Morning. The robot builders we sell to keep asking for a closed strain wave gearbox for mid-size arm joints, one they can bolt in without designing any bearings around it. It has to fit the usual size 25 places: 100:1, 67 N m rated, 157 N m at start and stop, 284 N m in a crash. The arm's next link hangs straight on the output, so the unit itself takes 9.6 kN across the axis and 156 N m of tilting. A 400 W servo (1.27 N m rated) drives it at 3,500 rpm on average and 5,600 at most. Customers' motor shafts can sit 0.25 mm off centre. I want backlash under 20 arcsec, position error under 2 arcmin, mass under 1.7 kg and length under 58 mm. It runs in dusty factories, in any position, and mustn't drip grease.

The faces are fixed. Robot side: 107 h6 flange, 10 mm thick, eight 5.5 mm holes and eight M5 threads in turn on 96 mm, and a body that enters an 86 mm bore with a 5 mm long h7 pilot. Motor side: the flange face is 46 mm from the output face, with a 67 h7 pilot 3 mm high and room for an 80 x 2 O-ring. Output: eight M8, 12 deep, on 42 mm, a 20 H7 bore 12 deep, and a 53 x 1 O-ring under the link. Input: 14 mm shaft with a 5 mm key.

We'd make about 10,000 a year. It's an upper-middle product: accuracy sells it, but buyers do compare prices. We have a normal precision drive shop with machining, gear cutting, presses, heat treatment and grinding, and the usual outside suppliers for castings, forgings, mouldings, sheet metal, powder parts, coatings and catalogue bearings.

The designer's answer:

**What the torque and the 67 mm pilot leave me**

At 75% efficiency, an estimate still to be tested, 67 N m out needs 67 / (100 × 0.75) = 0.89 N m in. The servo gives 1.27. At 3,500 rpm that is 0.89 × 367 rad/s = 327 W, inside 400 W. If the motor drives into a crash, 284 N m at the output puts 284 / 75 = 3.8 N m on the input parts.

With a two-lobed wave the cup has two teeth fewer than the ring, so 100:1 means 200 teeth in 202. The motor pilot limits the ring's diameter because the teeth have to run up through it. Tooth roots at 64.4 mm leave (67 − 64.4) / 2 = 1.3 mm of wall there. I take that, and the mesh works at about 63.5 mm. The tangential force is then 67 / 0.03175 = 2,110 N rated and 8,945 N in a crash.

That wall also settles the housing. An aluminium body with a steel ring gear inside would be lighter, but at the pilot 1.3 mm cannot hold both. The ring gear is therefore the housing, in ductile iron.

**A long cup behind a short bearing**

The flexible gear could be a hat with its rim turned outward, which gives a hollow middle. My diaphragm needs (61.9 − 40) / 2 = 11 mm of radial width to flex. Outside a 61.9 mm barrel that reaches 84 mm before there is room for a screw, and the body must enter an 86 mm bore. Nobody asks for a hollow shaft, so it is a cup with its boss inside.

For the output bearing I first consider two thin ball bearings. Two 10 mm rows behind a 6 mm seal end about 26 mm from the output face. The pilot ends at 49 mm, so the cup would be 23 mm long. One row of crossed rollers takes radial, axial and tilting load in a single plane at 11.5 mm. The cup's seat can then lie at 15 mm and the cup is 34 mm long. The wave's 0.25 mm is spread over 28.3 mm from seat to ball plane, a cone of 0.5 degrees; the short cup would take about 0.8.

There are 38 rollers, 5 mm across, on a 62 mm circle. Under 9.6 kN the worst one carries 4 × 9,600 / (38 × cos 45°) = 1,430 N on 3.9 mm of flank, about 2.4 GPa. Tilting adds 4 × 156 / (0.062 × 19 × sin 45°) = 750 N, and both at once give about 3.0 GPa. Hardened bearing steel stands about 4 GPa at rest. The output flange is itself the inner ring, which saves a joint. The outer ring is split in the roller plane so that the rollers can be loaded. All three rings are 100Cr6 at 60 HRC, ground.

**Teeth and cup**

Double-arc teeth share load well but need their own hob. I use a stock module 0.3 hob with a profile shift of 5.8, which carries the teeth out to the working circle, where the flanks lean 27 degrees. The wave is 0.25 mm, a little under the module, so that over 20 teeth at each lobe should share the load. That makes about 2,110 / 40 = 53 N a tooth on average at rated torque, an estimate to be tested. With cup tips at 63.75 and ring tips at 63.5, the teeth work 0.375 mm deep at the long axis and clear by 0.125 at the short one. A tooth fills its space at the long axis, so as drawn the mesh has no backlash. Because the cup cones, its flanks taper by 0.2 degrees toward the mouth and its tips fall away toward both ends.

The cup is 42CrMo4. Its barrel is 0.3 mm thick; in a crash the shear there is 284,000 / (2π × 30.8² × 0.3) = 159 MPa. The worst place is the diaphragm at 50 mm diameter, with 241 MPa. From there it thickens to 0.7 mm at the boss. At 38 HRC the steel yields at about 1,000 MPa, or 580 in shear, so it holds at rest; bending life is the open question.

Eight M6 screws at 15 N m pull about 12.5 kN each. On a 15 mm radius, with friction of 0.10, they hold 150 N m. A crash leaves 134 N m for four 3 mm dowels on 26 mm: 134 / 0.013 / 4 = 2,580 N each, or 365 MPa of shear; a hardened pin stands about 900. A clamp ring spreads the screws' force, and its blind holes keep the dowels from walking into the mesh.

**The motor shaft that isn't central**

A cam fixed to the shaft would carry the 0.25 mm offset into the mesh. That equals the whole wave: one lobe would jam and the other would mesh only 0.125 mm deep. So the cam floats, and an Oldham insert drives it from the keyed hub. Cam and insert have 26.6 mm bores on a 26 mm hub, 0.3 mm of float each way. The lugs have 0.06 mm of play at 21 mm radius. Two joints, divided by 100, give 2 × 0.06 / 21 / 100 rad = 12 arcsec at the output.

The flexible ball bearing on the cam is bought, 45.2 × 61.3 × 9. At 5,600 rpm its speed figure is 53.25 × 5,600 = 298,000 mm/min, within the 500,000 or so usual for ball bearings in grease. The insert's thin rim stops the cage from leaving the balls. A washer and a circlip close the stack.

**Making 10,000 a year**

From solid bar the housing would start at 2.1 kg (107 mm across, 32.5 long) for a part of about 0.6 kg, so it is sand cast, then turned and drilled. The teeth are broached; the 65 mm neck lets a 64.4 mm broach through. Cup and output flange start as forgings, the two outer bearing rings as tube. The cup is hardened and bored while its wall is thick, as a quench would warp 0.3 mm, then thinned, ground and hobbed. Clamp ring, hub and cam come from bar, the cam with its oval milled. The insert is pressed from powder with ground lugs, and the washer is stamped. Rollers, seal, O-rings, dowels and screws are bought.

An offset of 0.01 mm between cup and ring is 1.1 arcmin at the mesh radius. The opposite lobes cancel part of it, but I still grind both centring spigots to 0.01 mm of diametral play.

**Closing it up**

The rear ring lies in a jig with the output flange inside it, and the rollers slide into the trough between them, each crossing the last. The front ring goes on with its O-ring. Four M3 screws join the halves, so the bearing is whole before any gear part is near it. Then come lip seal, dowels, cup, clamp ring and M6 screws. The housing slides over the still round cup, whose thin rim gives way where the tips overlap by (63.75 − 63.5) / 2 = 0.125 mm, and sixteen M3 screws pull it up. The greased wave generator then goes in from the motor side, turning slowly, and comes out the same way for service. To fit the motor, the customer takes it out, screws it to the motor's shaft and slides both in together. No cable passes through the unit; the robot's wires run outside.

**Check against the request**

- Ratio 100 and the listed faces: met.
- Length: met, 52 mm, or 52.25 over the loose output O-ring, of 58. Mass: met, 1.5 kg of 1.7.
- 67, 157 and 284 N m: cup, screws and dowels hold by the sums above. Tooth sharing, skipping in a crash and cup fatigue are to be tested. I leave out shot peening, which would help the cup.
- 9.6 kN and 156 N m: met at the rollers; running life to be tested. The sixteen M3 screws pull about 3.3 kN each and hold 16 × 3.3 × 0.10 = 5.3 kN by friction. Above that the joint slips until it leans on the housing's 1.7 mm thick spigot, which takes the other 4.3 kN. Stress and fretting there have to be worked out, then tested; if the spigot can't take them, the joint needs stronger screws.
- Servo: rated torque met on the assumed efficiency. Starts at 157 N m take 157 / 75 = 2.1 N m, which the servo must give for a moment above its rating. At 5,600 rpm its 400 W leave 400 / 586 = 0.68 N m, or about 51 N m at the output, so the full 67 N m is not there at top speed. That would take a servo of about 520 W; whether any joint needs it is still to be asked of the robot builders. The 80 W or so of heat at mean speed, and running at 5,600 rpm, are to be tested.
- Shaft offset: met, 0.3 mm for 0.25. Backlash: not shown to be under 20 arcsec. The insert gives 12 by calculation; 0.02 mm of play at the key on the customer's shaft adds 0.02 / 7 / 100 rad, or 6 arcsec. But a wave only 0.01 mm too low opens the mesh by 2 × 0.01 × tan 27° / 31.75 rad, or 66 arcsec. How to grade the cam to cup and ring, as well as to its bearing, has to be worked out. Position error: to be tested.
- Dust and grease: missed as a closed unit, and met only if the customer does his part. The link's screws and the clamp ring's open bore lie inside the 53 mm O-ring, so the link must be closed in the middle and its screws need sealant. The motor adapter closes the other end. A closed gearbox shouldn't need a closed link. What has to be worked out is a closure for the bore that keeps clear of the motor shaft's end and its screw; the model doesn't have it. The link's screws end in blind holes and then need no sealant. Whether grease still creeps out between the clamped faces of the cup, or along the M6 threads, is to be tested, as is whether enough stays on the teeth in every position.
- Cost: not costed. Parts and work at 10,000 a year must be priced against rival units before release.

The gear can be driven backward, so a loaded joint needs a brake on the motor. The motor's shaft must also hold the wave generator along the axis. I leave both to the motor, since a brake or an input bearing would take length. But a falling arm can hurt someone, so the motor's specification demands, for every loaded joint, a brake that closes by itself when the power fails and holds at least 67 / 100 = 0.67 N m, plus what stopping a moving arm adds. That addition is still missing: it has to be worked out from the arm's inertia and speed, and until then no brake can be called strong enough. The specification also demands a stop behind the hub and a screw in the shaft's end, as no brake helps if the wave generator creeps out of the cup. The screw's head and washer may be 18 mm wide and together 7 mm high, which leaves 1.3 mm to the clamp ring. Brake, stop and screw belong to the motor, so the model doesn't have them.

design.py (build123d, millimetres) builds the pieces and their assembly, and ends with product, the parts list, where each made piece names the folder of its shop programs. Its other words: bodies: what moves as one, the first standing still; joins: how the copies of a body hold; joints: a tree, each at 0 in the pose drawn; flexible: thin and springy; couples: gears, screws, belts and cables; order: each copy with the way it comes from, and how far; show: about six seconds of the product at work; stands: false if it is held, hung or bolted down; mounted: what a wall, door or bench holds; hosted: borne by the machine named in part_of; bends: pressed aside as the other moves; part_of: the larger machine; yearly: how many are made in a year; spec: the ratings, loads, sizes and flows of such a product.

FILE: design.py
"""Strain wave gear unit, cup type, frame size 25, ratio 100, with a crossed roller output bearing."""

from math import acos, atan2, cos, degrees, hypot, pi, radians, sin, sqrt, tan

from build123d import *


# Every piece has the gear's axis as its z, pointing to the motor. Angles count from straight up.

# ---- Gearing
CUP_TEETH = 200  # for ratio 100
RING_TEETH = CUP_TEETH + 2
RATIO = CUP_TEETH / (RING_TEETH - CUP_TEETH)
RATED_TORQUE, PEAK_TORQUE, MOMENTARY_TORQUE = 67, 157, 284  # N m at the output
BEARING_RATING, TILTING_MOMENT = 9600, 156  # N and N m, of the output bearing
MODULE, PRESSURE_ANGLE, HOB_TIP_R = 0.3, 20, 0.06
CUP_SHIFT = 5.8  # brings the teeth out to the 63.5 mm working circle, where their flanks lean 27 degrees
WAVE = 0.25  # out and in, over the balls; a little under the module, so that over 20 teeth at each lobe share the load
RING_SHIFT = CUP_SHIFT + WAVE / MODULE - (RING_TEETH - CUP_TEETH) / 2  # no backlash: at the long axis a tooth fills its space
CUP_ROOT_D = MODULE * (CUP_TEETH + 2 * CUP_SHIFT - 2.5)
CUP_TIP_D = 63.75
RING_TIP_D, RING_ROOT_D = 63.5, 64.4
RING_RELIEF_H, RING_RELIEF = 0.15, 0.1  # the ring's tips are rounded off, clear of the cup's root fillet and of its entering tips
# The cup cones: its rim moves more at the mouth than over the balls, and less at the inner end of the teeth
END_RELIEF = 0.2  # degrees; from the balls to the mouth both flanks fall away evenly by what the flare adds
INNER_TIP_TAPER, MOUTH_TIP_TAPER = 0.2, 0.05  # on the diameter, from the balls to each end of the teeth

# ---- Stations along the axis, from the output face
FRONT_RING_AT = 0.5
SCREW_SEAT_AT = 4.5
ROLLERS_AT = 11.5
CUP_AT = 15
SPLINE_AT = 18.5
FLANGE_FACE_AT = 46
CAM_FACE_AT = 46.5
LENGTH = 52

# ---- Edges and fits
EDGE = 0.3
LEAD_IN = 0.5
ROOT_R = 0.4
FINE_R = 0.2
PILOT_PLAY = 0.01  # taken off the spigot; spigot and bore are ground and paired, as they centre the cup in the ring
CAM_PRESS = 0.02  # a k5 fit, which stretches the thin race by 90 MPa

# ---- Circular spline; the faces that the robot and the motor adapter meet are those of frame size 25
FLANGE_D, FLANGE_T = 107, 10  # the rim is h6
FLANGE_PCD, FLANGE_HOLES, FLANGE_HOLE_D, FLANGE_THREAD = 96, 8, 5.5, 5
MOTOR_PILOT_D, MOTOR_PILOT_H = 67, 3  # h7
BODY_PILOT_D, BODY_PILOT_H = 86, 5  # h7
BODY_D = 85
ADAPTER_GROOVE = (79.6, 85.2, 1.5)  # inner and outer diameter, depth: for the adapter's O-ring 80 x 2
SPIGOT_D, SPIGOT_H = 68.5, 2  # centres the output bearing
JOINT_O_RING = (69, 1.5)  # bore and cord
JOINT_GROOVE = (69, 73, 1.15)
NECK_D, NECK_H = 65, 2.5
GREASE_ROOM_D, GREASE_ROOM_FROM, GREASE_ROOM_R = 73, 10, 1.5
FLANGE_FACE = FLANGE_FACE_AT - SPLINE_AT
FLANGE_BACK = FLANGE_FACE - FLANGE_T
SPLINE_H = FLANGE_FACE + MOTOR_PILOT_H

# ---- Housing screws: a full circle into the circular spline, and four that join the bearing rings alone
HOUSING_PCD, HOUSING_SCREWS, HOUSING_SCREW_L = 79, 16, 20
JOINING_SCREWS, JOINING_SCREW_L = 4, 12
JOINING_ANGLE = 180 / HOUSING_SCREWS
HOUSING_THREAD, HOUSING_HOLE_D = 3, 3.4
HOUSING_TAP_DEPTH, HOUSING_DRILL_DEPTH = 7.5, 10

# ---- Crossed roller bearing
ROLLER_PCD, ROLLERS, ROLLER_D, ROLLER_L = 62, 38, 5, 4.8  # the rollers' grade is picked for a light preload
ROLLER_LEAN = 45  # to one side and the other in turn
RACE_HALF = ROLLER_D / sqrt(2)  # half the diagonal of the square raceway
RELIEF_W, RELIEF_DEPTH = 1, 0.3  # run-out for the grinding wheel
INNER_LAND_D, OUTER_LAND_D = 61.4, 62.6
SEAL_BOSS_D = 73
SEAL_D, SEAL_W = 70, 6  # lip seal 58 x 70 x 6
SEAL_WALL, SEAL_LIP_AT, SEAL_SQUEEZE, DUST_LIP_AT = 1.2, 4.2, 0.3, 1.8
SPLIT_O_RING, SPLIT_GROOVE = (71, 1), (71, 74, 0.75)  # between the two halves of the outer ring, inside the screws
RECESS_DEPTH = SPIGOT_H + 0.2  # takes the spigot
FRONT_RING_H = ROLLERS_AT - FRONT_RING_AT
REAR_RING_H = SPLINE_AT - ROLLERS_AT

# ---- Output flange; its load face is that of frame size 25
OUTPUT_D, OUTPUT_H = 58, 16.5
OUTPUT_BORE, OUTPUT_BORE_DEPTH = 20, 12  # H7
LOAD_PCD, LOAD_HOLES, LOAD_THREAD, LOAD_DEPTH = 42, 8, 8, 12
LOAD_DRILL_DEPTH, LOAD_FLOOR_R = 14, 1  # blind, with a round corner for the quench
OUTPUT_O_RING = (53, 1)
OUTPUT_GROOVE = (52.2, 54.9, 0.75)  # the O-ring bears on the outer wall, where the pressure inside pushes it
SEAL_TRACK_H = 7
SEAL_LEAD_D, SEAL_LEAD_H = 56.8, 2  # a 17 degree cone takes the lip from its fitting sleeve onto the track
JIG_HOLES, JIG_DEPTH = 2, 4  # blind; they clock the flange in the grinder's and the fitter's jigs
CUP_SEAT_D = 50

# ---- Flexspline and its clamp
CUP_L, CUP_BORE, CUP_WALL, CUP_CORNER_R = 34, 61.3, 0.3, 2
BOSS_D, BOSS_T = 40, 3
DIAPHRAGM_ROOT_T, DIAPHRAGM_THIN_D = 0.7, 50  # the diaphragm thickens toward the boss
TOOTH_BAND, TOOTH_RUNOUT = 12, 4
CUP_PCD, CUP_SCREWS, CUP_THREAD, CUP_HOLE_D, CUP_SCREW_L = 30, 8, 6, 6.6, 20
# Without play in flange or cup, the dowels centre the cup and take what the screws' friction leaves of the momentary torque
DOWEL_PCD, DOWELS, DOWEL_D, DOWEL_L = 26, 4, 3, 12
DOWEL_ANGLE = 180 / CUP_SCREWS
DOWEL_GRIP, KNOCK_OUT_D = 6, 2.6  # length in the output flange, and the smaller hole that it stops on
CLAMP_D, CLAMP_T, CLAMP_BORE, CLAMP_EDGE_R = 42, 5, 15, 1
CLAMP_DOWEL_HOLE, CLAMP_DOWEL_DEPTH = 3.2, 3.4  # blind, so that no dowel can walk out into the cup
CLAMP_AT = CUP_AT + BOSS_T
CLAMP_SPIGOT_H = CLAMP_AT - OUTPUT_BORE_DEPTH

# ---- Wave bearing 45.2 x 61.3 x 9; diameters are those of the round bearing
CAM_D, INNER_RACE_D, INNER_RACE_W = 45.2, 48.4, 6.35
OUTER_RACE_BORE, OUTER_RACE_W = 58.1, 9
BALLS, BALL_D, BALL_PHASE = 23, 5.556, -4.5
BALL_PCD = (CAM_D + CUP_BORE) / 2
GROOVE_R = 0.52 * BALL_D
CAGE_WALL, CAGE_BACK, CAGE_FRONT, CAGE_POCKET_D = 3, 4.2, 1.2, 5.7
BALLS_AT = CAM_FACE_AT - INNER_RACE_W / 2
CUP_BALLS = BALLS_AT - CUP_AT  # the plane of the balls in the cup
WAVE_CLEARANCE = 0.02  # what the press leaves of the bearing's radial clearance
CAM_WAVE = WAVE + WAVE_CLEARANCE / 2  # so the cam rises that much further than the cup

# ---- Cam, Oldham coupling and input hub
INPUT_ANGLE = 143  # keyway and long axis
OUTPUT_ANGLE = -INPUT_ANGLE / RATIO  # here the cup's teeth face the ring's spaces at the long axis
HUB_D, HUB_BORE, KEY_W, KEY_TO = 26, 14, 5, 9.3  # H7 bore and DIN 6885 keyway for a 14 mm motor shaft
HUB_FLANGE_D, HUB_FLANGE_T = 42, 3.7
FLOAT_BORE = HUB_D + 0.6  # cam and insert float on the hub
CAM_T, CAM_SHOULDER_D = 7.5, 47.6
INSERT_T, INSERT_RIM_D, INSERT_RIM_T = 4, 53, 1.5  # the rim keeps the cage on the balls
INSERT_RIM_BACK = 0.8
LUG_W, LUG_H, LUG_FROM, LUG_PLAY = 8, 3, 16.5, 0.06
SLOT_DEPTH = 3.5
HUB_SLOT_FROM, HUB_SLOT_R = 14, 2.5
WASHER_D, WASHER_BORE, WASHER_T = 35.5, 26.2, 0.8
END_PLAY = 0.3  # insert, cam and washer stay free to slide under the snap ring
CLIP_GROOVE_D, CLIP_GROOVE_W, CLIP_T = 24.9, 1.3, 1.2  # DIN 471 for 26 mm
CLIP_BACK, CLIP_LUG, CLIP_EYE_D = 3.1, 4.5, 2
CLIP_ANGLE, CLIP_GAP, CLIP_LUG_ARC, CLIP_LUG_SLANT = -16, 26, 23, 6  # degrees
CAM_SHOULDER_T = CAM_T - INNER_RACE_W
CAM_AT = CAM_FACE_AT - CAM_T
INSERT_AT = CAM_AT - INSERT_T
HUB_AT = INSERT_AT - HUB_FLANGE_T
HUB_L = LENGTH - HUB_AT
CLIP_AT = CAM_FACE_AT + WASHER_T + END_PLAY
CLIP_GROOVE_FROM = CLIP_AT + CLIP_T - CLIP_GROOVE_W - HUB_AT

PITCH = {3: 0.5, 5: 0.8, 6: 1, 8: 1.25}  # ISO coarse threads
TAP_DRILL = {3: 2.5, 5: 4.2, 6: 5, 8: 6.8}
ON_BASE = (Align.CENTER, Align.CENTER, Align.MIN)
FROM_BELOW = Rot(180, 0, 0)


def polar(radius, angle):
    return radius * cos(radians(angle)), radius * sin(radians(angle))


def bolt_circle(diameter, count, start=0):
    return [polar(diameter / 2, start + 360 * k / count) for k in range(count)]


FLANGE_THREADS_XY = bolt_circle(FLANGE_PCD, FLANGE_HOLES)
FLANGE_HOLES_XY = bolt_circle(FLANGE_PCD, FLANGE_HOLES, 180 / FLANGE_HOLES)
HOUSING_XY = bolt_circle(HOUSING_PCD, HOUSING_SCREWS)
JOINING_XY = bolt_circle(HOUSING_PCD, JOINING_SCREWS, JOINING_ANGLE)
LOAD_XY = bolt_circle(LOAD_PCD, LOAD_HOLES, DOWEL_ANGLE)
CUP_XY = bolt_circle(CUP_PCD, CUP_SCREWS)
DOWEL_XY = bolt_circle(DOWEL_PCD, DOWELS, DOWEL_ANGLE)
JIG_XY = bolt_circle(DOWEL_PCD, JIG_HOLES, -DOWEL_ANGLE)


def half_section(corners):
    """The half section of a round piece. A corner is (diameter, z), followed by "C" or "R" and a size if it is chamfered or rounded."""
    points = [Vector(d / 2, z) for d, z, *_ in corners]
    path, radii = [], []
    for k, (_, _, *edge) in enumerate(corners):
        kind, size = edge or ("", 0)
        if kind == "C":
            path += [points[k] + (points[n % len(points)] - points[k]).normalized() * size for n in (k - 1, k + 1)]
            radii += [0, 0]
        else:
            path.append(points[k])
            radii.append(size)
    with BuildSketch(Plane.XZ) as section:
        with BuildLine():
            FilletPolyline(*path, radius=radii, close=True)
        make_face()
    return section.sketch


def face_groove(groove, z):
    """The ring of an O-ring groove, lying at height z."""
    with BuildSketch(Plane.XY.offset(z)) as ring:
        Circle(groove[1] / 2)
        Circle(groove[0] / 2, mode=Mode.SUBTRACT)
    return ring.sketch


def oval_axes(diameter, wave):
    """Half the long and half the short axis of a ring of this diameter, bent out and in by wave."""
    return diameter / 2 + wave, diameter / 2 - wave


def half_tooth(teeth, shift, radius):
    """Half the angle that an involute tooth, or a space between internal teeth, spans at this radius."""
    rack = radians(PRESSURE_ANGLE)
    here = acos(MODULE * teeth / 2 * cos(rack) / radius)
    return degrees((pi / 2 + 2 * shift * tan(rack)) / teeth + (tan(rack) - rack) - (tan(here) - here))


def ring_tooth_outline():
    """The corners of all the internal tooth spaces, carried on to just inside the tips."""
    flank = []
    for part in (1.2, 0.5, 0):  # of the relief's height, from where it leaves the involute
        radius = RING_TIP_D / 2 + (1 - part) * RING_RELIEF_H
        flank.append((radius, half_tooth(RING_TEETH, RING_SHIFT, radius) + degrees(RING_RELIEF * part**2 / radius)))
    flank.append((RING_ROOT_D / 2, half_tooth(RING_TEETH, RING_SHIFT, RING_ROOT_D / 2)))
    space = [(radius, -angle) for radius, angle in flank] + flank[::-1]
    return [polar(radius, 360 * k / RING_TEETH + angle) for k in range(RING_TEETH) for radius, angle in space]


def root_fillet(slope):
    """Radius, and angle off the middle of the space, of the point that the hob's round tip cuts where it has this slope."""
    rack, slope, rolling = radians(PRESSURE_ANGLE), radians(slope), MODULE * CUP_TEETH / 2
    height = CUP_ROOT_D / 2 - rolling + HOB_TIP_R * (1 - cos(slope))
    across = MODULE * (pi / 4 - 1.25 * tan(rack)) + HOB_TIP_R * (sin(slope) - tan(pi / 4 - rack / 2))
    along = height * tan(slope)
    return hypot(along, rolling + height), degrees((along + across) / rolling - atan2(along, rolling + height))


def cup_space(z):
    """The section of the cup's first tooth space at height z: root fillet and involute as the hob leaves them."""
    top = CUP_TIP_D / 2 + 0.02
    flank = [root_fillet(slope) for slope in (0, 25, 45, 60, 90 - PRESSURE_ANGLE)] + [(top, 180 / CUP_TEETH - half_tooth(CUP_TEETH, CUP_SHIFT, top))]
    wider = degrees(max(z - CUP_BALLS, 0) * tan(radians(END_RELIEF)) / (MODULE * CUP_TEETH / 2))
    with BuildSketch(Plane.XY.offset(z)) as space:
        with BuildLine():
            left, right = (Spline(*[polar(radius, side * (angle + wider)) for radius, angle in flank]) for side in (1, -1))
            Line(left @ 0, right @ 0)
            Line(left @ 1, right @ 1)
        make_face()
    return space.sketch


SPLINE_SECTION = [
    (NECK_D, -SPIGOT_H, "C", EDGE),
    (SPIGOT_D - PILOT_PLAY, -SPIGOT_H, "C", EDGE),
    (SPIGOT_D - PILOT_PLAY, 0),
    (BODY_D, 0, "C", EDGE),
    (BODY_D, FLANGE_BACK - BODY_PILOT_H - 1),
    (BODY_PILOT_D, FLANGE_BACK - BODY_PILOT_H),
    (BODY_PILOT_D, FLANGE_BACK, "R", ROOT_R),
    (FLANGE_D, FLANGE_BACK, "C", EDGE),
    (FLANGE_D, FLANGE_FACE, "C", EDGE),
    (MOTOR_PILOT_D, FLANGE_FACE, "R", ROOT_R),
    (MOTOR_PILOT_D, SPLINE_H, "C", EDGE),
    (RING_TIP_D, SPLINE_H, "C", EDGE),
    (RING_TIP_D, FLANGE_BACK, "C", EDGE),
    (GREASE_ROOM_D, FLANGE_BACK, "R", GREASE_ROOM_R),
    (GREASE_ROOM_D, GREASE_ROOM_FROM),
    (NECK_D, NECK_H),
]


def make_circular_spline():
    """The rigid ring gear, which is also the housing. z = 0 is the face that the output bearing is screwed to."""
    with BuildPart() as spline:
        revolve(half_section(SPLINE_SECTION), Axis.Z)
        extrude(face_groove(ADAPTER_GROOVE, FLANGE_FACE), -ADAPTER_GROOVE[2], mode=Mode.SUBTRACT)
        extrude(face_groove(JOINT_GROOVE, 0), JOINT_GROOVE[2], mode=Mode.SUBTRACT)
        with Locations(Plane.XY.offset(FLANGE_FACE)):
            with Locations(*FLANGE_HOLES_XY):
                CounterSinkHole(FLANGE_HOLE_D / 2, FLANGE_HOLE_D / 2 + EDGE, FLANGE_T, 90)
            with Locations(*FLANGE_THREADS_XY):
                CounterSinkHole(FLANGE_THREAD / 2, FLANGE_THREAD / 2 + EDGE, FLANGE_T, 90)
        with Locations(*HOUSING_XY):
            Cylinder(HOUSING_THREAD / 2, HOUSING_TAP_DEPTH, align=ON_BASE, mode=Mode.SUBTRACT)
            Cylinder(TAP_DRILL[HOUSING_THREAD] / 2, HOUSING_DRILL_DEPTH, align=ON_BASE, mode=Mode.SUBTRACT)
        with BuildSketch(Plane.XY.offset(FLANGE_BACK)):
            Polygon(*ring_tooth_outline(), align=None)
        extrude(amount=SPLINE_H - FLANGE_BACK, mode=Mode.SUBTRACT)
    return spline.part


CUP_D = CUP_BORE + 2 * CUP_WALL
CUP_SECTION = [
    (OUTPUT_BORE, 0, "C", EDGE),
    (BOSS_D, 0, "C", EDGE),
    (BOSS_D, BOSS_T - DIAPHRAGM_ROOT_T, "R", 1),
    (DIAPHRAGM_THIN_D, BOSS_T - CUP_WALL),
    (CUP_D, BOSS_T - CUP_WALL, "R", CUP_CORNER_R),
    (CUP_D, CUP_L - TOOTH_BAND - TOOTH_RUNOUT),
    (CUP_TIP_D - INNER_TIP_TAPER, CUP_L - TOOTH_BAND),
    (CUP_TIP_D, CUP_BALLS),
    (CUP_TIP_D - MOUTH_TIP_TAPER, CUP_L, "C", EDGE),
    (CUP_BORE, CUP_L, "C", EDGE),
    (CUP_BORE, BOSS_T, "R", CUP_CORNER_R - CUP_WALL),
    (OUTPUT_BORE, BOSS_T, "C", EDGE),
]


def make_flexspline():
    """The thin cup, round as it is made; in the gear the wave bearing holds its rim oval. z = 0 is the boss's outer face."""
    with BuildPart() as space:
        loft([cup_space(z) for z in (CUP_L - TOOTH_BAND - TOOTH_RUNOUT, CUP_BALLS, CUP_L + 1)], ruled=True)
    with BuildPart() as cup:
        revolve(half_section(CUP_SECTION), Axis.Z)
        with Locations(Plane.XY.offset(BOSS_T)):
            with Locations(*CUP_XY):
                Hole(CUP_HOLE_D / 2, BOSS_T)
            with Locations(*DOWEL_XY):
                Hole(DOWEL_D / 2, BOSS_T)
        with PolarLocations(0, CUP_TEETH, 180 / CUP_TEETH):
            add(space.part, mode=Mode.SUBTRACT)
    return cup.part


RACE_BOTTOM_D = ROLLER_PCD - 2 * RACE_HALF
RACE_TOP_D = ROLLER_PCD + 2 * RACE_HALF
INNER_MOUTH = (INNER_LAND_D - RACE_BOTTOM_D) / 2  # half the width of the groove at its land
OUTER_MOUTH = (RACE_TOP_D - OUTER_LAND_D) / 2
OUTPUT_SECTION = [
    (OUTPUT_BORE, 0, "C", LEAD_IN),
    (SEAL_LEAD_D, 0),
    (OUTPUT_D, SEAL_LEAD_H),
    (OUTPUT_D, SEAL_TRACK_H - RELIEF_W),
    (OUTPUT_D - 2 * RELIEF_DEPTH, SEAL_TRACK_H - RELIEF_W),
    (OUTPUT_D - 2 * RELIEF_DEPTH, SEAL_TRACK_H),
    (INNER_LAND_D, SEAL_TRACK_H, "C", EDGE),
    (INNER_LAND_D, ROLLERS_AT - INNER_MOUTH),
    (RACE_BOTTOM_D + RELIEF_W, ROLLERS_AT - RELIEF_W / 2),
    (RACE_BOTTOM_D - 2 * RELIEF_DEPTH, ROLLERS_AT - RELIEF_W / 2),
    (RACE_BOTTOM_D - 2 * RELIEF_DEPTH, ROLLERS_AT + RELIEF_W / 2),
    (RACE_BOTTOM_D + RELIEF_W, ROLLERS_AT + RELIEF_W / 2),
    (INNER_LAND_D, ROLLERS_AT + INNER_MOUTH),
    (INNER_LAND_D, OUTPUT_H, "C", EDGE),
    (CUP_SEAT_D + 2 * (OUTPUT_H - CUP_AT), OUTPUT_H),
    (CUP_SEAT_D, CUP_AT),
    (OUTPUT_BORE, CUP_AT, "C", LEAD_IN),
]


def make_output_flange():
    """The inner ring of the crossed roller bearing: the load is screwed to z = 0, the cup to the recess behind."""
    with BuildPart() as flange:
        revolve(half_section(OUTPUT_SECTION), Axis.Z)
        extrude(face_groove(OUTPUT_GROOVE, 0), OUTPUT_GROOVE[2], mode=Mode.SUBTRACT)
        with Locations(*LOAD_XY):
            with Locations(FROM_BELOW):
                Hole(TAP_DRILL[LOAD_THREAD] / 2, LOAD_DRILL_DEPTH)
                CounterSinkHole(LOAD_THREAD / 2, LOAD_THREAD / 2 + EDGE, LOAD_DEPTH, 90)
        fillet(flange.edges().filter_by_position(Axis.Z, LOAD_DRILL_DEPTH - 0.01, LOAD_DRILL_DEPTH + 0.01).filter_by(GeomType.CIRCLE), LOAD_FLOOR_R)
        with Locations(*JIG_XY):
            Cylinder(KNOCK_OUT_D / 2, JIG_DEPTH, align=ON_BASE, mode=Mode.SUBTRACT)
        with Locations(Plane.XY.offset(CUP_AT)):
            with Locations(*CUP_XY):
                CounterSinkHole(CUP_THREAD / 2, CUP_THREAD / 2 + EDGE, CUP_AT, 90)
            with Locations(*DOWEL_XY):
                CounterSinkHole(DOWEL_D / 2, DOWEL_D / 2 + EDGE, DOWEL_GRIP, 90)
                Hole(KNOCK_OUT_D / 2)
    return flange.part


FRONT_RING_SECTION = [
    (SEAL_D, 0, "C", LEAD_IN),
    (SEAL_BOSS_D, 0, "C", EDGE),
    (SEAL_BOSS_D, SCREW_SEAT_AT - FRONT_RING_AT, "R", FINE_R),
    (BODY_D, SCREW_SEAT_AT - FRONT_RING_AT, "C", EDGE),
    (BODY_D, FRONT_RING_H, "C", EDGE),
    (RACE_TOP_D, FRONT_RING_H),
    (OUTER_LAND_D, FRONT_RING_H - OUTER_MOUTH),
    (OUTER_LAND_D, SEAL_W, "C", EDGE),
    (SEAL_D, SEAL_W, "R", ROOT_R),
]


def make_front_bearing_ring():
    """The load-side half of the outer ring, with the seat of the lip seal. The rollers centre it on the other half."""
    with BuildPart() as ring:
        revolve(half_section(FRONT_RING_SECTION), Axis.Z)
        extrude(face_groove(SPLIT_GROOVE, FRONT_RING_H), -SPLIT_GROOVE[2], mode=Mode.SUBTRACT)
        with Locations(*HOUSING_XY, *JOINING_XY):
            Hole(HOUSING_HOLE_D / 2)
    return ring.part


REAR_RING_SECTION = [
    (RACE_TOP_D, 0),
    (BODY_D, 0, "C", EDGE),
    (BODY_D, REAR_RING_H, "C", EDGE),
    (SPIGOT_D, REAR_RING_H, "C", EDGE),
    (SPIGOT_D, REAR_RING_H - RECESS_DEPTH, "R", ROOT_R),
    (OUTER_LAND_D, REAR_RING_H - RECESS_DEPTH, "C", EDGE),
    (OUTER_LAND_D, OUTER_MOUTH),
]


def make_rear_bearing_ring():
    """The gear-side half of the outer ring. z = 0 is the plane of the rollers."""
    with BuildPart() as ring:
        revolve(half_section(REAR_RING_SECTION), Axis.Z)
        with Locations(*HOUSING_XY):
            Hole(HOUSING_HOLE_D / 2)
        with Locations(*JOINING_XY):
            with Locations(FROM_BELOW):
                CounterSinkHole(HOUSING_THREAD / 2, HOUSING_THREAD / 2 + EDGE, REAR_RING_H, 90)
    return ring.part


CLAMP_SECTION = [
    (CLAMP_BORE, -CLAMP_SPIGOT_H, "C", EDGE),
    (OUTPUT_BORE - PILOT_PLAY, -CLAMP_SPIGOT_H, "C", LEAD_IN),
    (OUTPUT_BORE - PILOT_PLAY, 0, "R", FINE_R),
    (CLAMP_D, 0, "R", CLAMP_EDGE_R),
    (CLAMP_D, CLAMP_T, "C", EDGE),
    (CLAMP_BORE, CLAMP_T, "C", EDGE),
]


def make_clamp_ring():
    """Centres the cup on the output flange and spreads the screws' force; its round edge lets the diaphragm flex."""
    with BuildPart() as ring:
        revolve(half_section(CLAMP_SECTION), Axis.Z)
        with Locations(*CUP_XY):
            Hole(CUP_HOLE_D / 2)
        with Locations(*DOWEL_XY):
            Cylinder(CLAMP_DOWEL_HOLE / 2, CLAMP_DOWEL_DEPTH, align=ON_BASE, mode=Mode.SUBTRACT)
    return ring.part


def make_cam():
    """The oval plug of the wave generator, long axis along x, with the Oldham slot along its short axis."""
    # Nothing rolls on the oval; it is finish-milled in tempered steel and graded to its bearing, not ground
    with BuildPart() as cam:
        with BuildSketch(Plane.XY.offset(CAM_SHOULDER_T)):
            Ellipse(*oval_axes(CAM_D + CAM_PRESS, CAM_WAVE))
        extrude(amount=INNER_RACE_W)
        chamfer(cam.edges().sort_by(Axis.Z)[-1], EDGE)
        Cylinder(CAM_SHOULDER_D / 2, CAM_SHOULDER_T, align=ON_BASE)
        Hole(FLOAT_BORE / 2)
        chamfer(cam.edges().filter_by(GeomType.CIRCLE).group_by(SortBy.RADIUS)[0], EDGE)
        Box(LUG_W, CAM_SHOULDER_D + 2, SLOT_DEPTH, align=ON_BASE, mode=Mode.SUBTRACT)
    return cam.part


INSERT_RIM_TO = INSERT_T - INSERT_RIM_BACK
INSERT_SECTION = [
    (FLOAT_BORE, 0),
    (HUB_FLANGE_D, 0),
    (HUB_FLANGE_D, INSERT_RIM_TO - INSERT_RIM_T),
    (INSERT_RIM_D, INSERT_RIM_TO - INSERT_RIM_T),
    (INSERT_RIM_D, INSERT_RIM_TO),
    (HUB_FLANGE_D + 0.4, INSERT_RIM_TO),
    (HUB_FLANGE_D, INSERT_T),
    (FLOAT_BORE, INSERT_T),
]


def lug_pair(angle, width):
    """The outline of two opposite lugs of the Oldham insert."""
    with BuildSketch() as lugs:
        Circle(HUB_FLANGE_D / 2)
        Rectangle(HUB_FLANGE_D + 2, width, rotation=angle, mode=Mode.INTERSECT)
        Rectangle(2 * LUG_FROM, 2 * width, rotation=angle, mode=Mode.SUBTRACT)
        fillet(lugs.vertices(), LEAD_IN)
    return lugs.sketch


def make_oldham_insert(lug_w=LUG_W - LUG_PLAY):
    """Floats between hub and cam: two lugs along x slide in the hub's flange, two along y in the cam."""
    with BuildPart() as insert:
        revolve(half_section(INSERT_SECTION), Axis.Z)
        extrude(lug_pair(0, lug_w), LUG_H, dir=(0, 0, -1))
        extrude(Plane.XY.offset(INSERT_T) * lug_pair(90, lug_w), LUG_H, dir=(0, 0, 1))
        levels = insert.edges().group_by(Axis.Z)
        chamfer(levels[0] + levels[-1], EDGE)
    return insert.part


HUB_SECTION = [
    (HUB_BORE, 0, "C", LEAD_IN),
    (HUB_FLANGE_D, 0, "C", EDGE),
    (HUB_FLANGE_D, HUB_FLANGE_T, "C", EDGE),
    (HUB_D, HUB_FLANGE_T, "R", FINE_R),
    (HUB_D, CLIP_GROOVE_FROM),
    (CLIP_GROOVE_D, CLIP_GROOVE_FROM),
    (CLIP_GROOVE_D, CLIP_GROOVE_FROM + CLIP_GROOVE_W),
    (HUB_D, CLIP_GROOVE_FROM + CLIP_GROOVE_W),
    (HUB_D, HUB_L, "C", EDGE),
    (HUB_BORE, HUB_L, "C", EDGE),
]


def make_input_hub():
    """Keyed to the motor's shaft; the slots in its flange drive the Oldham insert."""
    with BuildPart() as hub:
        revolve(half_section(HUB_SECTION), Axis.Z)
        with BuildSketch():
            with PolarLocations(HUB_SLOT_FROM + HUB_FLANGE_D / 4, 2):
                RectangleRounded(HUB_FLANGE_D / 2, LUG_W, HUB_SLOT_R)
        extrude(amount=HUB_FLANGE_T, mode=Mode.SUBTRACT)
        Box(KEY_TO, KEY_W, HUB_L, align=(Align.MIN, Align.CENTER, Align.MIN), mode=Mode.SUBTRACT)
    return hub.part


def make_thrust_washer():
    with BuildPart() as washer:
        with BuildSketch():
            Circle(WASHER_D / 2)
            Circle(WASHER_BORE / 2, mode=Mode.SUBTRACT)
        extrude(amount=WASHER_T)
    return washer.part


# ---- Bought parts


def wave_race(bore, outside, width, groove_d, wave):
    """A race of the wave bearing, bent out and in by wave. z = 0 is the plane of the balls."""
    with BuildPart() as race:
        with BuildSketch():
            Ellipse(*oval_axes(outside, wave))
            Ellipse(*oval_axes(bore, wave), mode=Mode.SUBTRACT)
        extrude(amount=width / 2, both=True)
        chamfer(race.edges().filter_by(Plane.XY), FINE_R)
        with BuildLine() as track:
            EllipticalCenterArc((0, 0), *oval_axes(groove_d, wave), start_angle=0, arc_size=360)
        with BuildSketch(Plane.XZ):
            with Locations(Pos(oval_axes(groove_d, wave)[0], 0) * Rot(0, 0, 90)):
                Circle(GROOVE_R)
        sweep(path=track.line, mode=Mode.SUBTRACT)
    return race.part


def make_wave_inner_race():
    """Oval as it sits on the cam."""
    return wave_race(CAM_D, INNER_RACE_D, INNER_RACE_W, BALL_PCD - BALL_D - WAVE_CLEARANCE + 2 * GROOVE_R, CAM_WAVE)


def make_wave_outer_race():
    """Round like the cup that it stays in; the balls run the oval through both."""
    return wave_race(OUTER_RACE_BORE, CUP_BORE, OUTER_RACE_W, BALL_PCD + BALL_D - 2 * GROOVE_R, 0)


def make_wave_ball():
    with BuildPart() as ball:
        Sphere(BALL_D / 2)
    return ball.part


def make_wave_cage():
    """A crown that snaps over the balls from the cup's side; it stays round, and the balls rise and fall in its pockets."""
    with BuildPart() as cage:
        with BuildSketch(Plane.XY.offset(-CAGE_BACK)):
            Circle((BALL_PCD + CAGE_WALL) / 2)
            Circle((BALL_PCD - CAGE_WALL) / 2, mode=Mode.SUBTRACT)
        extrude(amount=CAGE_BACK + CAGE_FRONT)
        with PolarLocations(BALL_PCD / 2, BALLS, BALL_PHASE):
            Cylinder(CAGE_POCKET_D / 2, 2 * CAGE_WALL, rotation=(0, 90, 0), mode=Mode.SUBTRACT)
    return cage.part


def make_roller():
    with BuildPart() as roller:
        Cylinder(ROLLER_D / 2, ROLLER_L)
        chamfer(roller.edges().filter_by(GeomType.CIRCLE), EDGE)
    return roller.part


def make_snap_ring():
    """DIN 471, as it sits in its groove, with the gap along +x."""
    inner, narrow = CLIP_GROOVE_D / 2, CLIP_BACK / 2
    with BuildPart() as ring:
        with BuildSketch() as outline:
            Circle(inner + CLIP_LUG)
            foot, top = polar(inner, CLIP_GAP / 2 + CLIP_LUG_ARC + CLIP_LUG_SLANT), polar(inner + CLIP_LUG + 1, CLIP_GAP / 2 + CLIP_LUG_ARC - CLIP_LUG_SLANT)
            Polygon((foot[0], -foot[1]), (top[0], -top[1]), (HUB_D, 0), top, foot, align=None, mode=Mode.INTERSECT)
            with Locations(((narrow - CLIP_BACK) / 2, 0)):
                Circle(inner + (narrow + CLIP_BACK) / 2)
            fillet(outline.vertices().filter_by(lambda v: v.X > 0), 1)
            Polygon((0, 0), polar(HUB_D, -CLIP_GAP / 2), polar(HUB_D, CLIP_GAP / 2), align=None, mode=Mode.SUBTRACT)
            Circle(inner, mode=Mode.SUBTRACT)
            with Locations(*[polar(inner + CLIP_LUG / 2, side * (CLIP_GAP + CLIP_LUG_ARC) / 2) for side in (1, -1)]):
                Circle(CLIP_EYE_D / 2, mode=Mode.SUBTRACT)
        extrude(amount=CLIP_T)
    return ring.part


def make_lip_seal():
    """Rubber over a steel case, closed side at z = 0."""
    case_d, lip_d, back_d = SEAL_D + SEAL_SQUEEZE, OUTPUT_D - 2 * SEAL_SQUEEZE, OUTPUT_D + 2 * SEAL_WALL
    with BuildPart() as seal:
        revolve(half_section([
            (OUTPUT_D + SEAL_WALL / 2, 0), (case_d, 0, "C", EDGE), (case_d, SEAL_W, "C", LEAD_IN), (SEAL_D - 2 * SEAL_WALL, SEAL_W),
            (SEAL_D - 2 * SEAL_WALL, SEAL_WALL, "R", ROOT_R), (back_d, SEAL_WALL, "R", ROOT_R), (back_d, SEAL_LIP_AT + 1),
            (OUTPUT_D + SEAL_WALL, SEAL_LIP_AT + 1), (lip_d, SEAL_LIP_AT), (OUTPUT_D + SEAL_WALL, DUST_LIP_AT + 1), (OUTPUT_D, DUST_LIP_AT)]), Axis.Z)
        with Locations((0, 0, SEAL_LIP_AT)):
            Torus((back_d + SEAL_WALL / 2) / 2, SEAL_WALL / 2)  # garter spring
    return seal.part


def make_o_ring(bore, cord):
    with BuildPart() as ring:
        Torus((bore + cord) / 2, cord / 2)
    return ring.part


def make_dowel():
    with BuildPart() as pin:
        Cylinder(DOWEL_D / 2, DOWEL_L, align=ON_BASE)
        chamfer(pin.edges().filter_by(GeomType.CIRCLE), EDGE)
    return pin.part


def make_cap_screw(d, length):
    """ISO 4762."""
    head_d, key = {3: (5.5, 2.5), 6: (10, 5)}[d]
    with BuildPart() as screw:
        revolve(half_section([(0, -length), (d, -length, "C", d / 10), (d, 0), (head_d, 0), (head_d, d, "C", d / 12), (0, d)]), Axis.Z)
        with BuildSketch(Plane.XY.offset(d)):
            RegularPolygon(key / 2, 6, major_radius=False)
        extrude(amount=-0.55 * d, mode=Mode.SUBTRACT)
    return screw.part


def at(station, xy=(0, 0), angle=0):
    """A place in the product, which lies on its flange's rim with the motor side toward -x."""
    return Pos(0, 0, FLANGE_D / 2) * Rot(0, -90, 0) * Pos(*xy, station) * Rot(0, 0, angle)


def on_input(station, xy=(0, 0)):
    return at(station, angle=INPUT_ANGLE) * Pos(*xy)


def on_output(station, xy=(0, 0)):
    return at(station, angle=OUTPUT_ANGLE) * Pos(*xy)


def ball_place(k):
    angle = BALL_PHASE + 360 * k / BALLS
    return on_input(BALLS_AT, polar(BALL_PCD / 2 + WAVE * cos(radians(2 * angle)), angle))


def roller_place(k):
    return at(ROLLERS_AT, angle=360 * k / ROLLERS) * Pos(ROLLER_PCD / 2, 0) * Rot(0, ROLLER_LEAN * (-1) ** k, 0)


if __name__ == "__main__":
    roller, ball, dowel = make_roller(), make_wave_ball(), make_dowel()
    cup_screw = make_cap_screw(CUP_THREAD, CUP_SCREW_L)
    housing_screw = make_cap_screw(HOUSING_THREAD, HOUSING_SCREW_L)
    joining_screw = make_cap_screw(HOUSING_THREAD, JOINING_SCREW_L)
    assembly = Compound(children=[
        at(SPLINE_AT) * make_circular_spline(),  # Circular spline-1
        at(ROLLERS_AT) * make_rear_bearing_ring(),  # Rear bearing ring-1
        at(FRONT_RING_AT) * make_front_bearing_ring(),  # Front bearing ring-1
        *[roller_place(k) * roller for k in range(ROLLERS)],  # Roller
        *[at(SCREW_SEAT_AT, xy) * FROM_BELOW * housing_screw for xy in HOUSING_XY],  # Housing screw
        *[at(SCREW_SEAT_AT, xy) * FROM_BELOW * joining_screw for xy in JOINING_XY],  # Joining screw
        at(FRONT_RING_AT) * make_lip_seal(),  # Lip seal-1
        at(SPLINE_AT + JOINT_GROOVE[2] / 2) * make_o_ring(*JOINT_O_RING),  # Joint O ring-1
        at(ROLLERS_AT - SPLIT_GROOVE[2] / 2) * make_o_ring(*SPLIT_O_RING),  # Split O ring-1
        on_output(0) * make_output_flange(),  # Output flange-1
        at(OUTPUT_GROOVE[2] - OUTPUT_O_RING[1] / 2) * make_o_ring(*OUTPUT_O_RING),  # Output O ring-1
        *[on_output(CUP_AT - DOWEL_GRIP, xy) * dowel for xy in DOWEL_XY],  # Dowel
        on_output(CUP_AT) * make_flexspline(),  # Flexspline-1
        on_output(CLAMP_AT) * make_clamp_ring(),  # Clamp ring-1
        *[on_output(CLAMP_AT + CLAMP_T, xy) * cup_screw for xy in CUP_XY],  # Cup screw
        on_input(HUB_AT) * make_input_hub(),  # Input hub-1
        on_input(INSERT_AT) * make_oldham_insert(),  # Oldham insert-1
        on_input(CAM_AT) * make_cam(),  # Cam-1
        on_input(BALLS_AT) * make_wave_inner_race(),  # Wave inner race-1
        on_input(BALLS_AT) * make_wave_outer_race(),  # Wave outer race-1
        on_input(BALLS_AT) * make_wave_cage(),  # Wave cage-1
        *[ball_place(k) * ball for k in range(BALLS)],  # Wave ball
        on_input(CAM_FACE_AT) * make_thrust_washer(),  # Thrust washer-1
        at(CLIP_AT, angle=CLIP_ANGLE) * make_snap_ring(),  # Snap ring-1
    ])


def copies(name, count):
    return [f"{name}-{k + 1}" for k in range(count)]


def rolling(circle, d, lean=0, outer_turns=0):
    """How often balls or rollers circle, and how often they spin, for one turn of the inner ring."""
    inner, outer = circle - d * cos(radians(lean)), circle + d * cos(radians(lean))
    orbit = (inner + outer_turns * outer) / (2 * circle)
    return orbit, (orbit - 1) * inner / d


BALL_ORBIT, BALL_SPIN = rolling(BALL_PCD, BALL_D, outer_turns=-1 / RATIO)
ROLLER_ORBIT, ROLLER_SPIN = rolling(ROLLER_PCD, ROLLER_D, ROLLER_LEAN)
ROLLS = {"friction": True, "planet": True}
MOTOR_SIDE, LOAD_SIDE = [-1, 0, 0], [1, 0, 0]
WAVE_BEARING = f"flexible ball bearing {CAM_D} x {CUP_BORE} x {OUTER_RACE_W}, clearance C4, for strain wave gear size 25"
WAVE_BEARING_PARTS = ["Wave inner race-1", "Wave outer race-1", "Wave cage-1", *copies("Wave ball", BALLS)]

product = {
    "name": "Strain wave gear unit, cup type, size 25, ratio 100",
    "yearly": 10000,
    "part_of": "robot joint",
    "stands": False,
    "mounted": ["Circular spline-1"],
    "pieces": {
        "Circular spline": {"folder": "circular_spline", "material": "ductile iron", "finish": "bright steel"},
        "Flexspline": {"folder": "flexspline", "material": "alloy steel 42CrMo4", "finish": "satin steel", "flexible": True},
        "Output flange": {"folder": "output_flange", "material": "bearing steel 100Cr6", "finish": "bright steel"},
        "Front bearing ring": {"folder": "front_bearing_ring", "material": "bearing steel 100Cr6", "finish": "bright steel"},
        "Rear bearing ring": {"folder": "rear_bearing_ring", "material": "bearing steel 100Cr6", "finish": "bright steel"},
        "Clamp ring": {"folder": "clamp_ring", "material": "alloy steel 42CrMo4", "finish": "bright steel"},
        "Cam": {"folder": "cam", "material": "alloy steel 42CrMo4", "finish": "bright steel"},
        "Input hub": {"folder": "input_hub", "material": "steel C45", "finish": "bright steel"},
        "Oldham insert": {"folder": "oldham_insert", "material": "sintered steel", "finish": "steel"},
        "Thrust washer": {"folder": "thrust_washer", "material": "spring steel", "finish": "steel"},
        "Wave inner race": {"bought": WAVE_BEARING, "material": "bearing steel 100Cr6", "finish": "polished steel"},
        "Wave outer race": {"bought": WAVE_BEARING, "material": "bearing steel 100Cr6", "finish": "polished steel"},
        "Wave ball": {"bought": WAVE_BEARING, "material": "bearing steel 100Cr6", "finish": "chrome"},
        "Wave cage": {"bought": WAVE_BEARING, "material": "PA6-GF30", "finish": "black plastic"},
        "Roller": {"bought": f"crowned cylindrical roller {ROLLER_D} x {ROLLER_L}, grade G2, 60 HRC", "material": "bearing steel 100Cr6", "finish": "chrome"},
        "Snap ring": {"bought": f"circlip DIN 471 {HUB_D} x {CLIP_T}", "material": "spring steel", "finish": "blackened steel", "flexible": True},
        "Lip seal": {"bought": f"radial shaft seal {OUTPUT_D} x {SEAL_D} x {SEAL_W} NBR with garter spring and dust lip", "material": "rubber NBR", "finish": "black rubber", "grams": 11},
        "Joint O ring": {"bought": "ORING {}x{}".format(*JOINT_O_RING), "material": "rubber NBR"},
        "Split O ring": {"bought": "ORING {}x{}".format(*SPLIT_O_RING), "material": "rubber NBR"},
        "Output O ring": {"bought": "ORING {}x{}".format(*OUTPUT_O_RING), "material": "rubber NBR"},
        "Dowel": {"bought": f"hardened dowel pin ISO 8734 {DOWEL_D} m6 x {DOWEL_L}", "material": "bearing steel 100Cr6", "finish": "bright steel"},  # its m6 oversize makes the press
        "Cup screw": {"bought": f"ISO4762 M{CUP_THREAD}x{CUP_SCREW_L}", "finish": "blackened steel"},  # class 12.9, 15 N m, thread-locked; the clamped faces are degreased
        "Housing screw": {"bought": f"ISO4762 M{HOUSING_THREAD}x{HOUSING_SCREW_L}", "finish": "blackened steel"},  # class 12.9, 2 N m, thread-locked
        "Joining screw": {"bought": f"ISO4762 M{HOUSING_THREAD}x{JOINING_SCREW_L}", "finish": "blackened steel"},  # likewise
    },
    "bodies": {
        "housing": ["Circular spline-1"],
        "output": ["Output flange-1", "Output O ring-1", "Flexspline-1", "Wave outer race-1", "Clamp ring-1", *copies("Dowel", DOWELS), *copies("Cup screw", CUP_SCREWS)],
        "wave generator": ["Input hub-1", "Oldham insert-1", "Cam-1", "Thrust washer-1", "Snap ring-1", "Wave inner race-1"],
        "ball set": ["Wave cage-1", *copies("Wave ball", BALLS)[1:]],
        "first ball": ["Wave ball-1"],
        "roller set": copies("Roller", ROLLERS)[1:],
        "first roller": ["Roller-1"],
    },
    "joins": [
        ["Wave inner race-1", "Cam-1", "press"],
        ["Snap ring-1", "Input hub-1", "snap"],
        ["Lip seal-1", "Front bearing ring-1", "press"],
        ["Output O ring-1", "Output flange-1", "press"],
        *[[pin, seat, "press"] for pin in copies("Dowel", DOWELS) for seat in ("Output flange-1", "Flexspline-1")],
    ],
    # The motor's shaft carries the wave generator, and a washer and screw in the shaft's end hold it against the cup's thrust.
    # The motor's adapter and the load shut the two ends; the unit is filled with 35 g of lithium gear grease
    "joints": [
        {"name": "input", "type": "hinge", "on": "housing", "moves": "wave generator", "at": [-BALLS_AT, 0, FLANGE_D / 2], "axis": MOTOR_SIDE, "hosted": True},
        {"name": "output", "type": "hinge", "on": "housing", "moves": "output", "at": [-ROLLERS_AT, 0, FLANGE_D / 2], "axis": MOTOR_SIDE},
        {"name": "ball orbit", "type": "hinge", "on": "housing", "moves": "ball set", "at": [-BALLS_AT, 0, FLANGE_D / 2], "axis": MOTOR_SIDE},
        {"name": "ball spin", "type": "hinge", "on": "ball set", "moves": "first ball", "at": list(ball_place(0).position), "axis": MOTOR_SIDE},
        {"name": "roller orbit", "type": "hinge", "on": "housing", "moves": "roller set", "at": [-ROLLERS_AT, 0, FLANGE_D / 2], "axis": MOTOR_SIDE},
        {"name": "roller spin", "type": "hinge", "on": "roller set", "moves": "first roller", "at": list(roller_place(0).position), "axis": list(roller_place(0).z_axis.direction)},
    ],
    "couples": [
        # The cam has no teeth: each turn of its oval rolls the cup's 200 teeth once round the circular spline's 202, and sets the cup back by two
        {"follows": "output", "drive": "input", "ratio": -1 / RATIO, "between": ["Flexspline-1", "Cam-1"]},
        {"follows": "ball orbit", "drive": "input", "ratio": BALL_ORBIT, "between": ["Wave ball-1", "Wave outer race-1"], **ROLLS},
        {"follows": "ball spin", "drive": "input", "ratio": BALL_SPIN, "between": ["Wave ball-1", "Wave inner race-1"], **ROLLS},
        {"follows": "roller orbit", "drive": "output", "ratio": ROLLER_ORBIT, "between": ["Roller-1", "Front bearing ring-1"], **ROLLS},
        {"follows": "roller spin", "drive": "output", "ratio": ROLLER_SPIN, "between": ["Roller-1", "Output flange-1"], **ROLLS},
    ],
    "bends": [["Flexspline-1", "Circular spline-1"]],
    "order": [
        {"put": ["Rear bearing ring-1"]},  # it lies in a stepped jig, joint face up, and the jig centres the flange in it
        {"put": ["Output flange-1"], "from": LOAD_SIDE, "travel": 20},
        # Ring and flange now form a trough that holds the rollers; a feed tube slides them in, each turned to cross the last
        *[{"put": [name], "from": [1, *polar(1, 360 * k / ROLLERS)[::-1]], "travel": 12} for k, name in enumerate(copies("Roller", ROLLERS))],
        {"group": "front ring", "steps": [{"put": ["Front bearing ring-1"]}, {"put": ["Split O ring-1"], "from": MOTOR_SIDE, "travel": 8}]},
        {"put": ["@front ring"], "from": LOAD_SIDE, "travel": 20},
        {"put": copies("Joining screw", JOINING_SCREWS), "from": LOAD_SIDE, "travel": 20},
        {"put": ["Lip seal-1"], "from": LOAD_SIDE, "travel": 12},
        {"put": copies("Dowel", DOWELS), "from": MOTOR_SIDE, "travel": 15},
        {"put": ["Flexspline-1"], "from": MOTOR_SIDE, "travel": 15},
        {"put": ["Clamp ring-1"], "from": MOTOR_SIDE, "travel": 45},
        {"put": copies("Cup screw", CUP_SCREWS), "from": MOTOR_SIDE, "travel": 50},
        {"group": "ring gear", "steps": [{"put": ["Circular spline-1"]}, {"put": ["Joint O ring-1"], "from": LOAD_SIDE, "travel": 8}]},
        {"put": ["@ring gear"], "from": MOTOR_SIDE, "travel": 40},
        {"put": copies("Housing screw", HOUSING_SCREWS), "from": LOAD_SIDE, "travel": 28},
        {"group": "wave generator", "steps": [
            {"put": ["Cam-1"]},
            {"put": WAVE_BEARING_PARTS, "from": MOTOR_SIDE, "travel": 12},
            {"put": ["Oldham insert-1"], "from": LOAD_SIDE, "travel": 10},
            {"put": ["Input hub-1"], "from": LOAD_SIDE, "travel": 25},
            {"put": ["Thrust washer-1"], "from": MOTOR_SIDE, "travel": 10},
            {"put": ["Snap ring-1"], "from": MOTOR_SIDE, "travel": 10}]},
        {"put": ["@wave generator"], "from": MOTOR_SIDE, "travel": 25},
        {"put": ["Output O ring-1"], "from": LOAD_SIDE, "travel": 8},
    ],
    "spec": {
        "size": [LENGTH, FLANGE_D, FLANGE_D],
        "grams": 1500,
        "mates": [["Circular spline-1", f"PCD {FLANGE_PCD}"], ["Output flange-1", f"PCD {LOAD_PCD}"]],
        "loads": [
            {"joint": "output", "newton_metres": PEAK_TORQUE},
            {"joint": "output", "newton_metres": MOMENTARY_TORQUE},
            {"on": "Output flange-1", "newtons": BEARING_RATING, "way": [0, 0, -1]},
            {"on": "Output flange-1", "newtons": 1000 * TILTING_MOMENT / (LOAD_PCD / 2), "way": MOTOR_SIDE, "at": [0, 0, (FLANGE_D + LOAD_PCD) / 2]},  # the tilting moment, as a push on the bolt circle
        ],
        "work": [{"drive": "input", "by": "motor", "out": "output", "travel": 360 / RATIO, "newtons": 1000 * RATED_TORQUE, "rated": 1270}],  # N mm; the host's 400 W servo
    },
    "show": [{"move": {"input": 720}, "seconds": 2, "steady": True}, {"move": {"input": 9000}, "seconds": 4}],
}
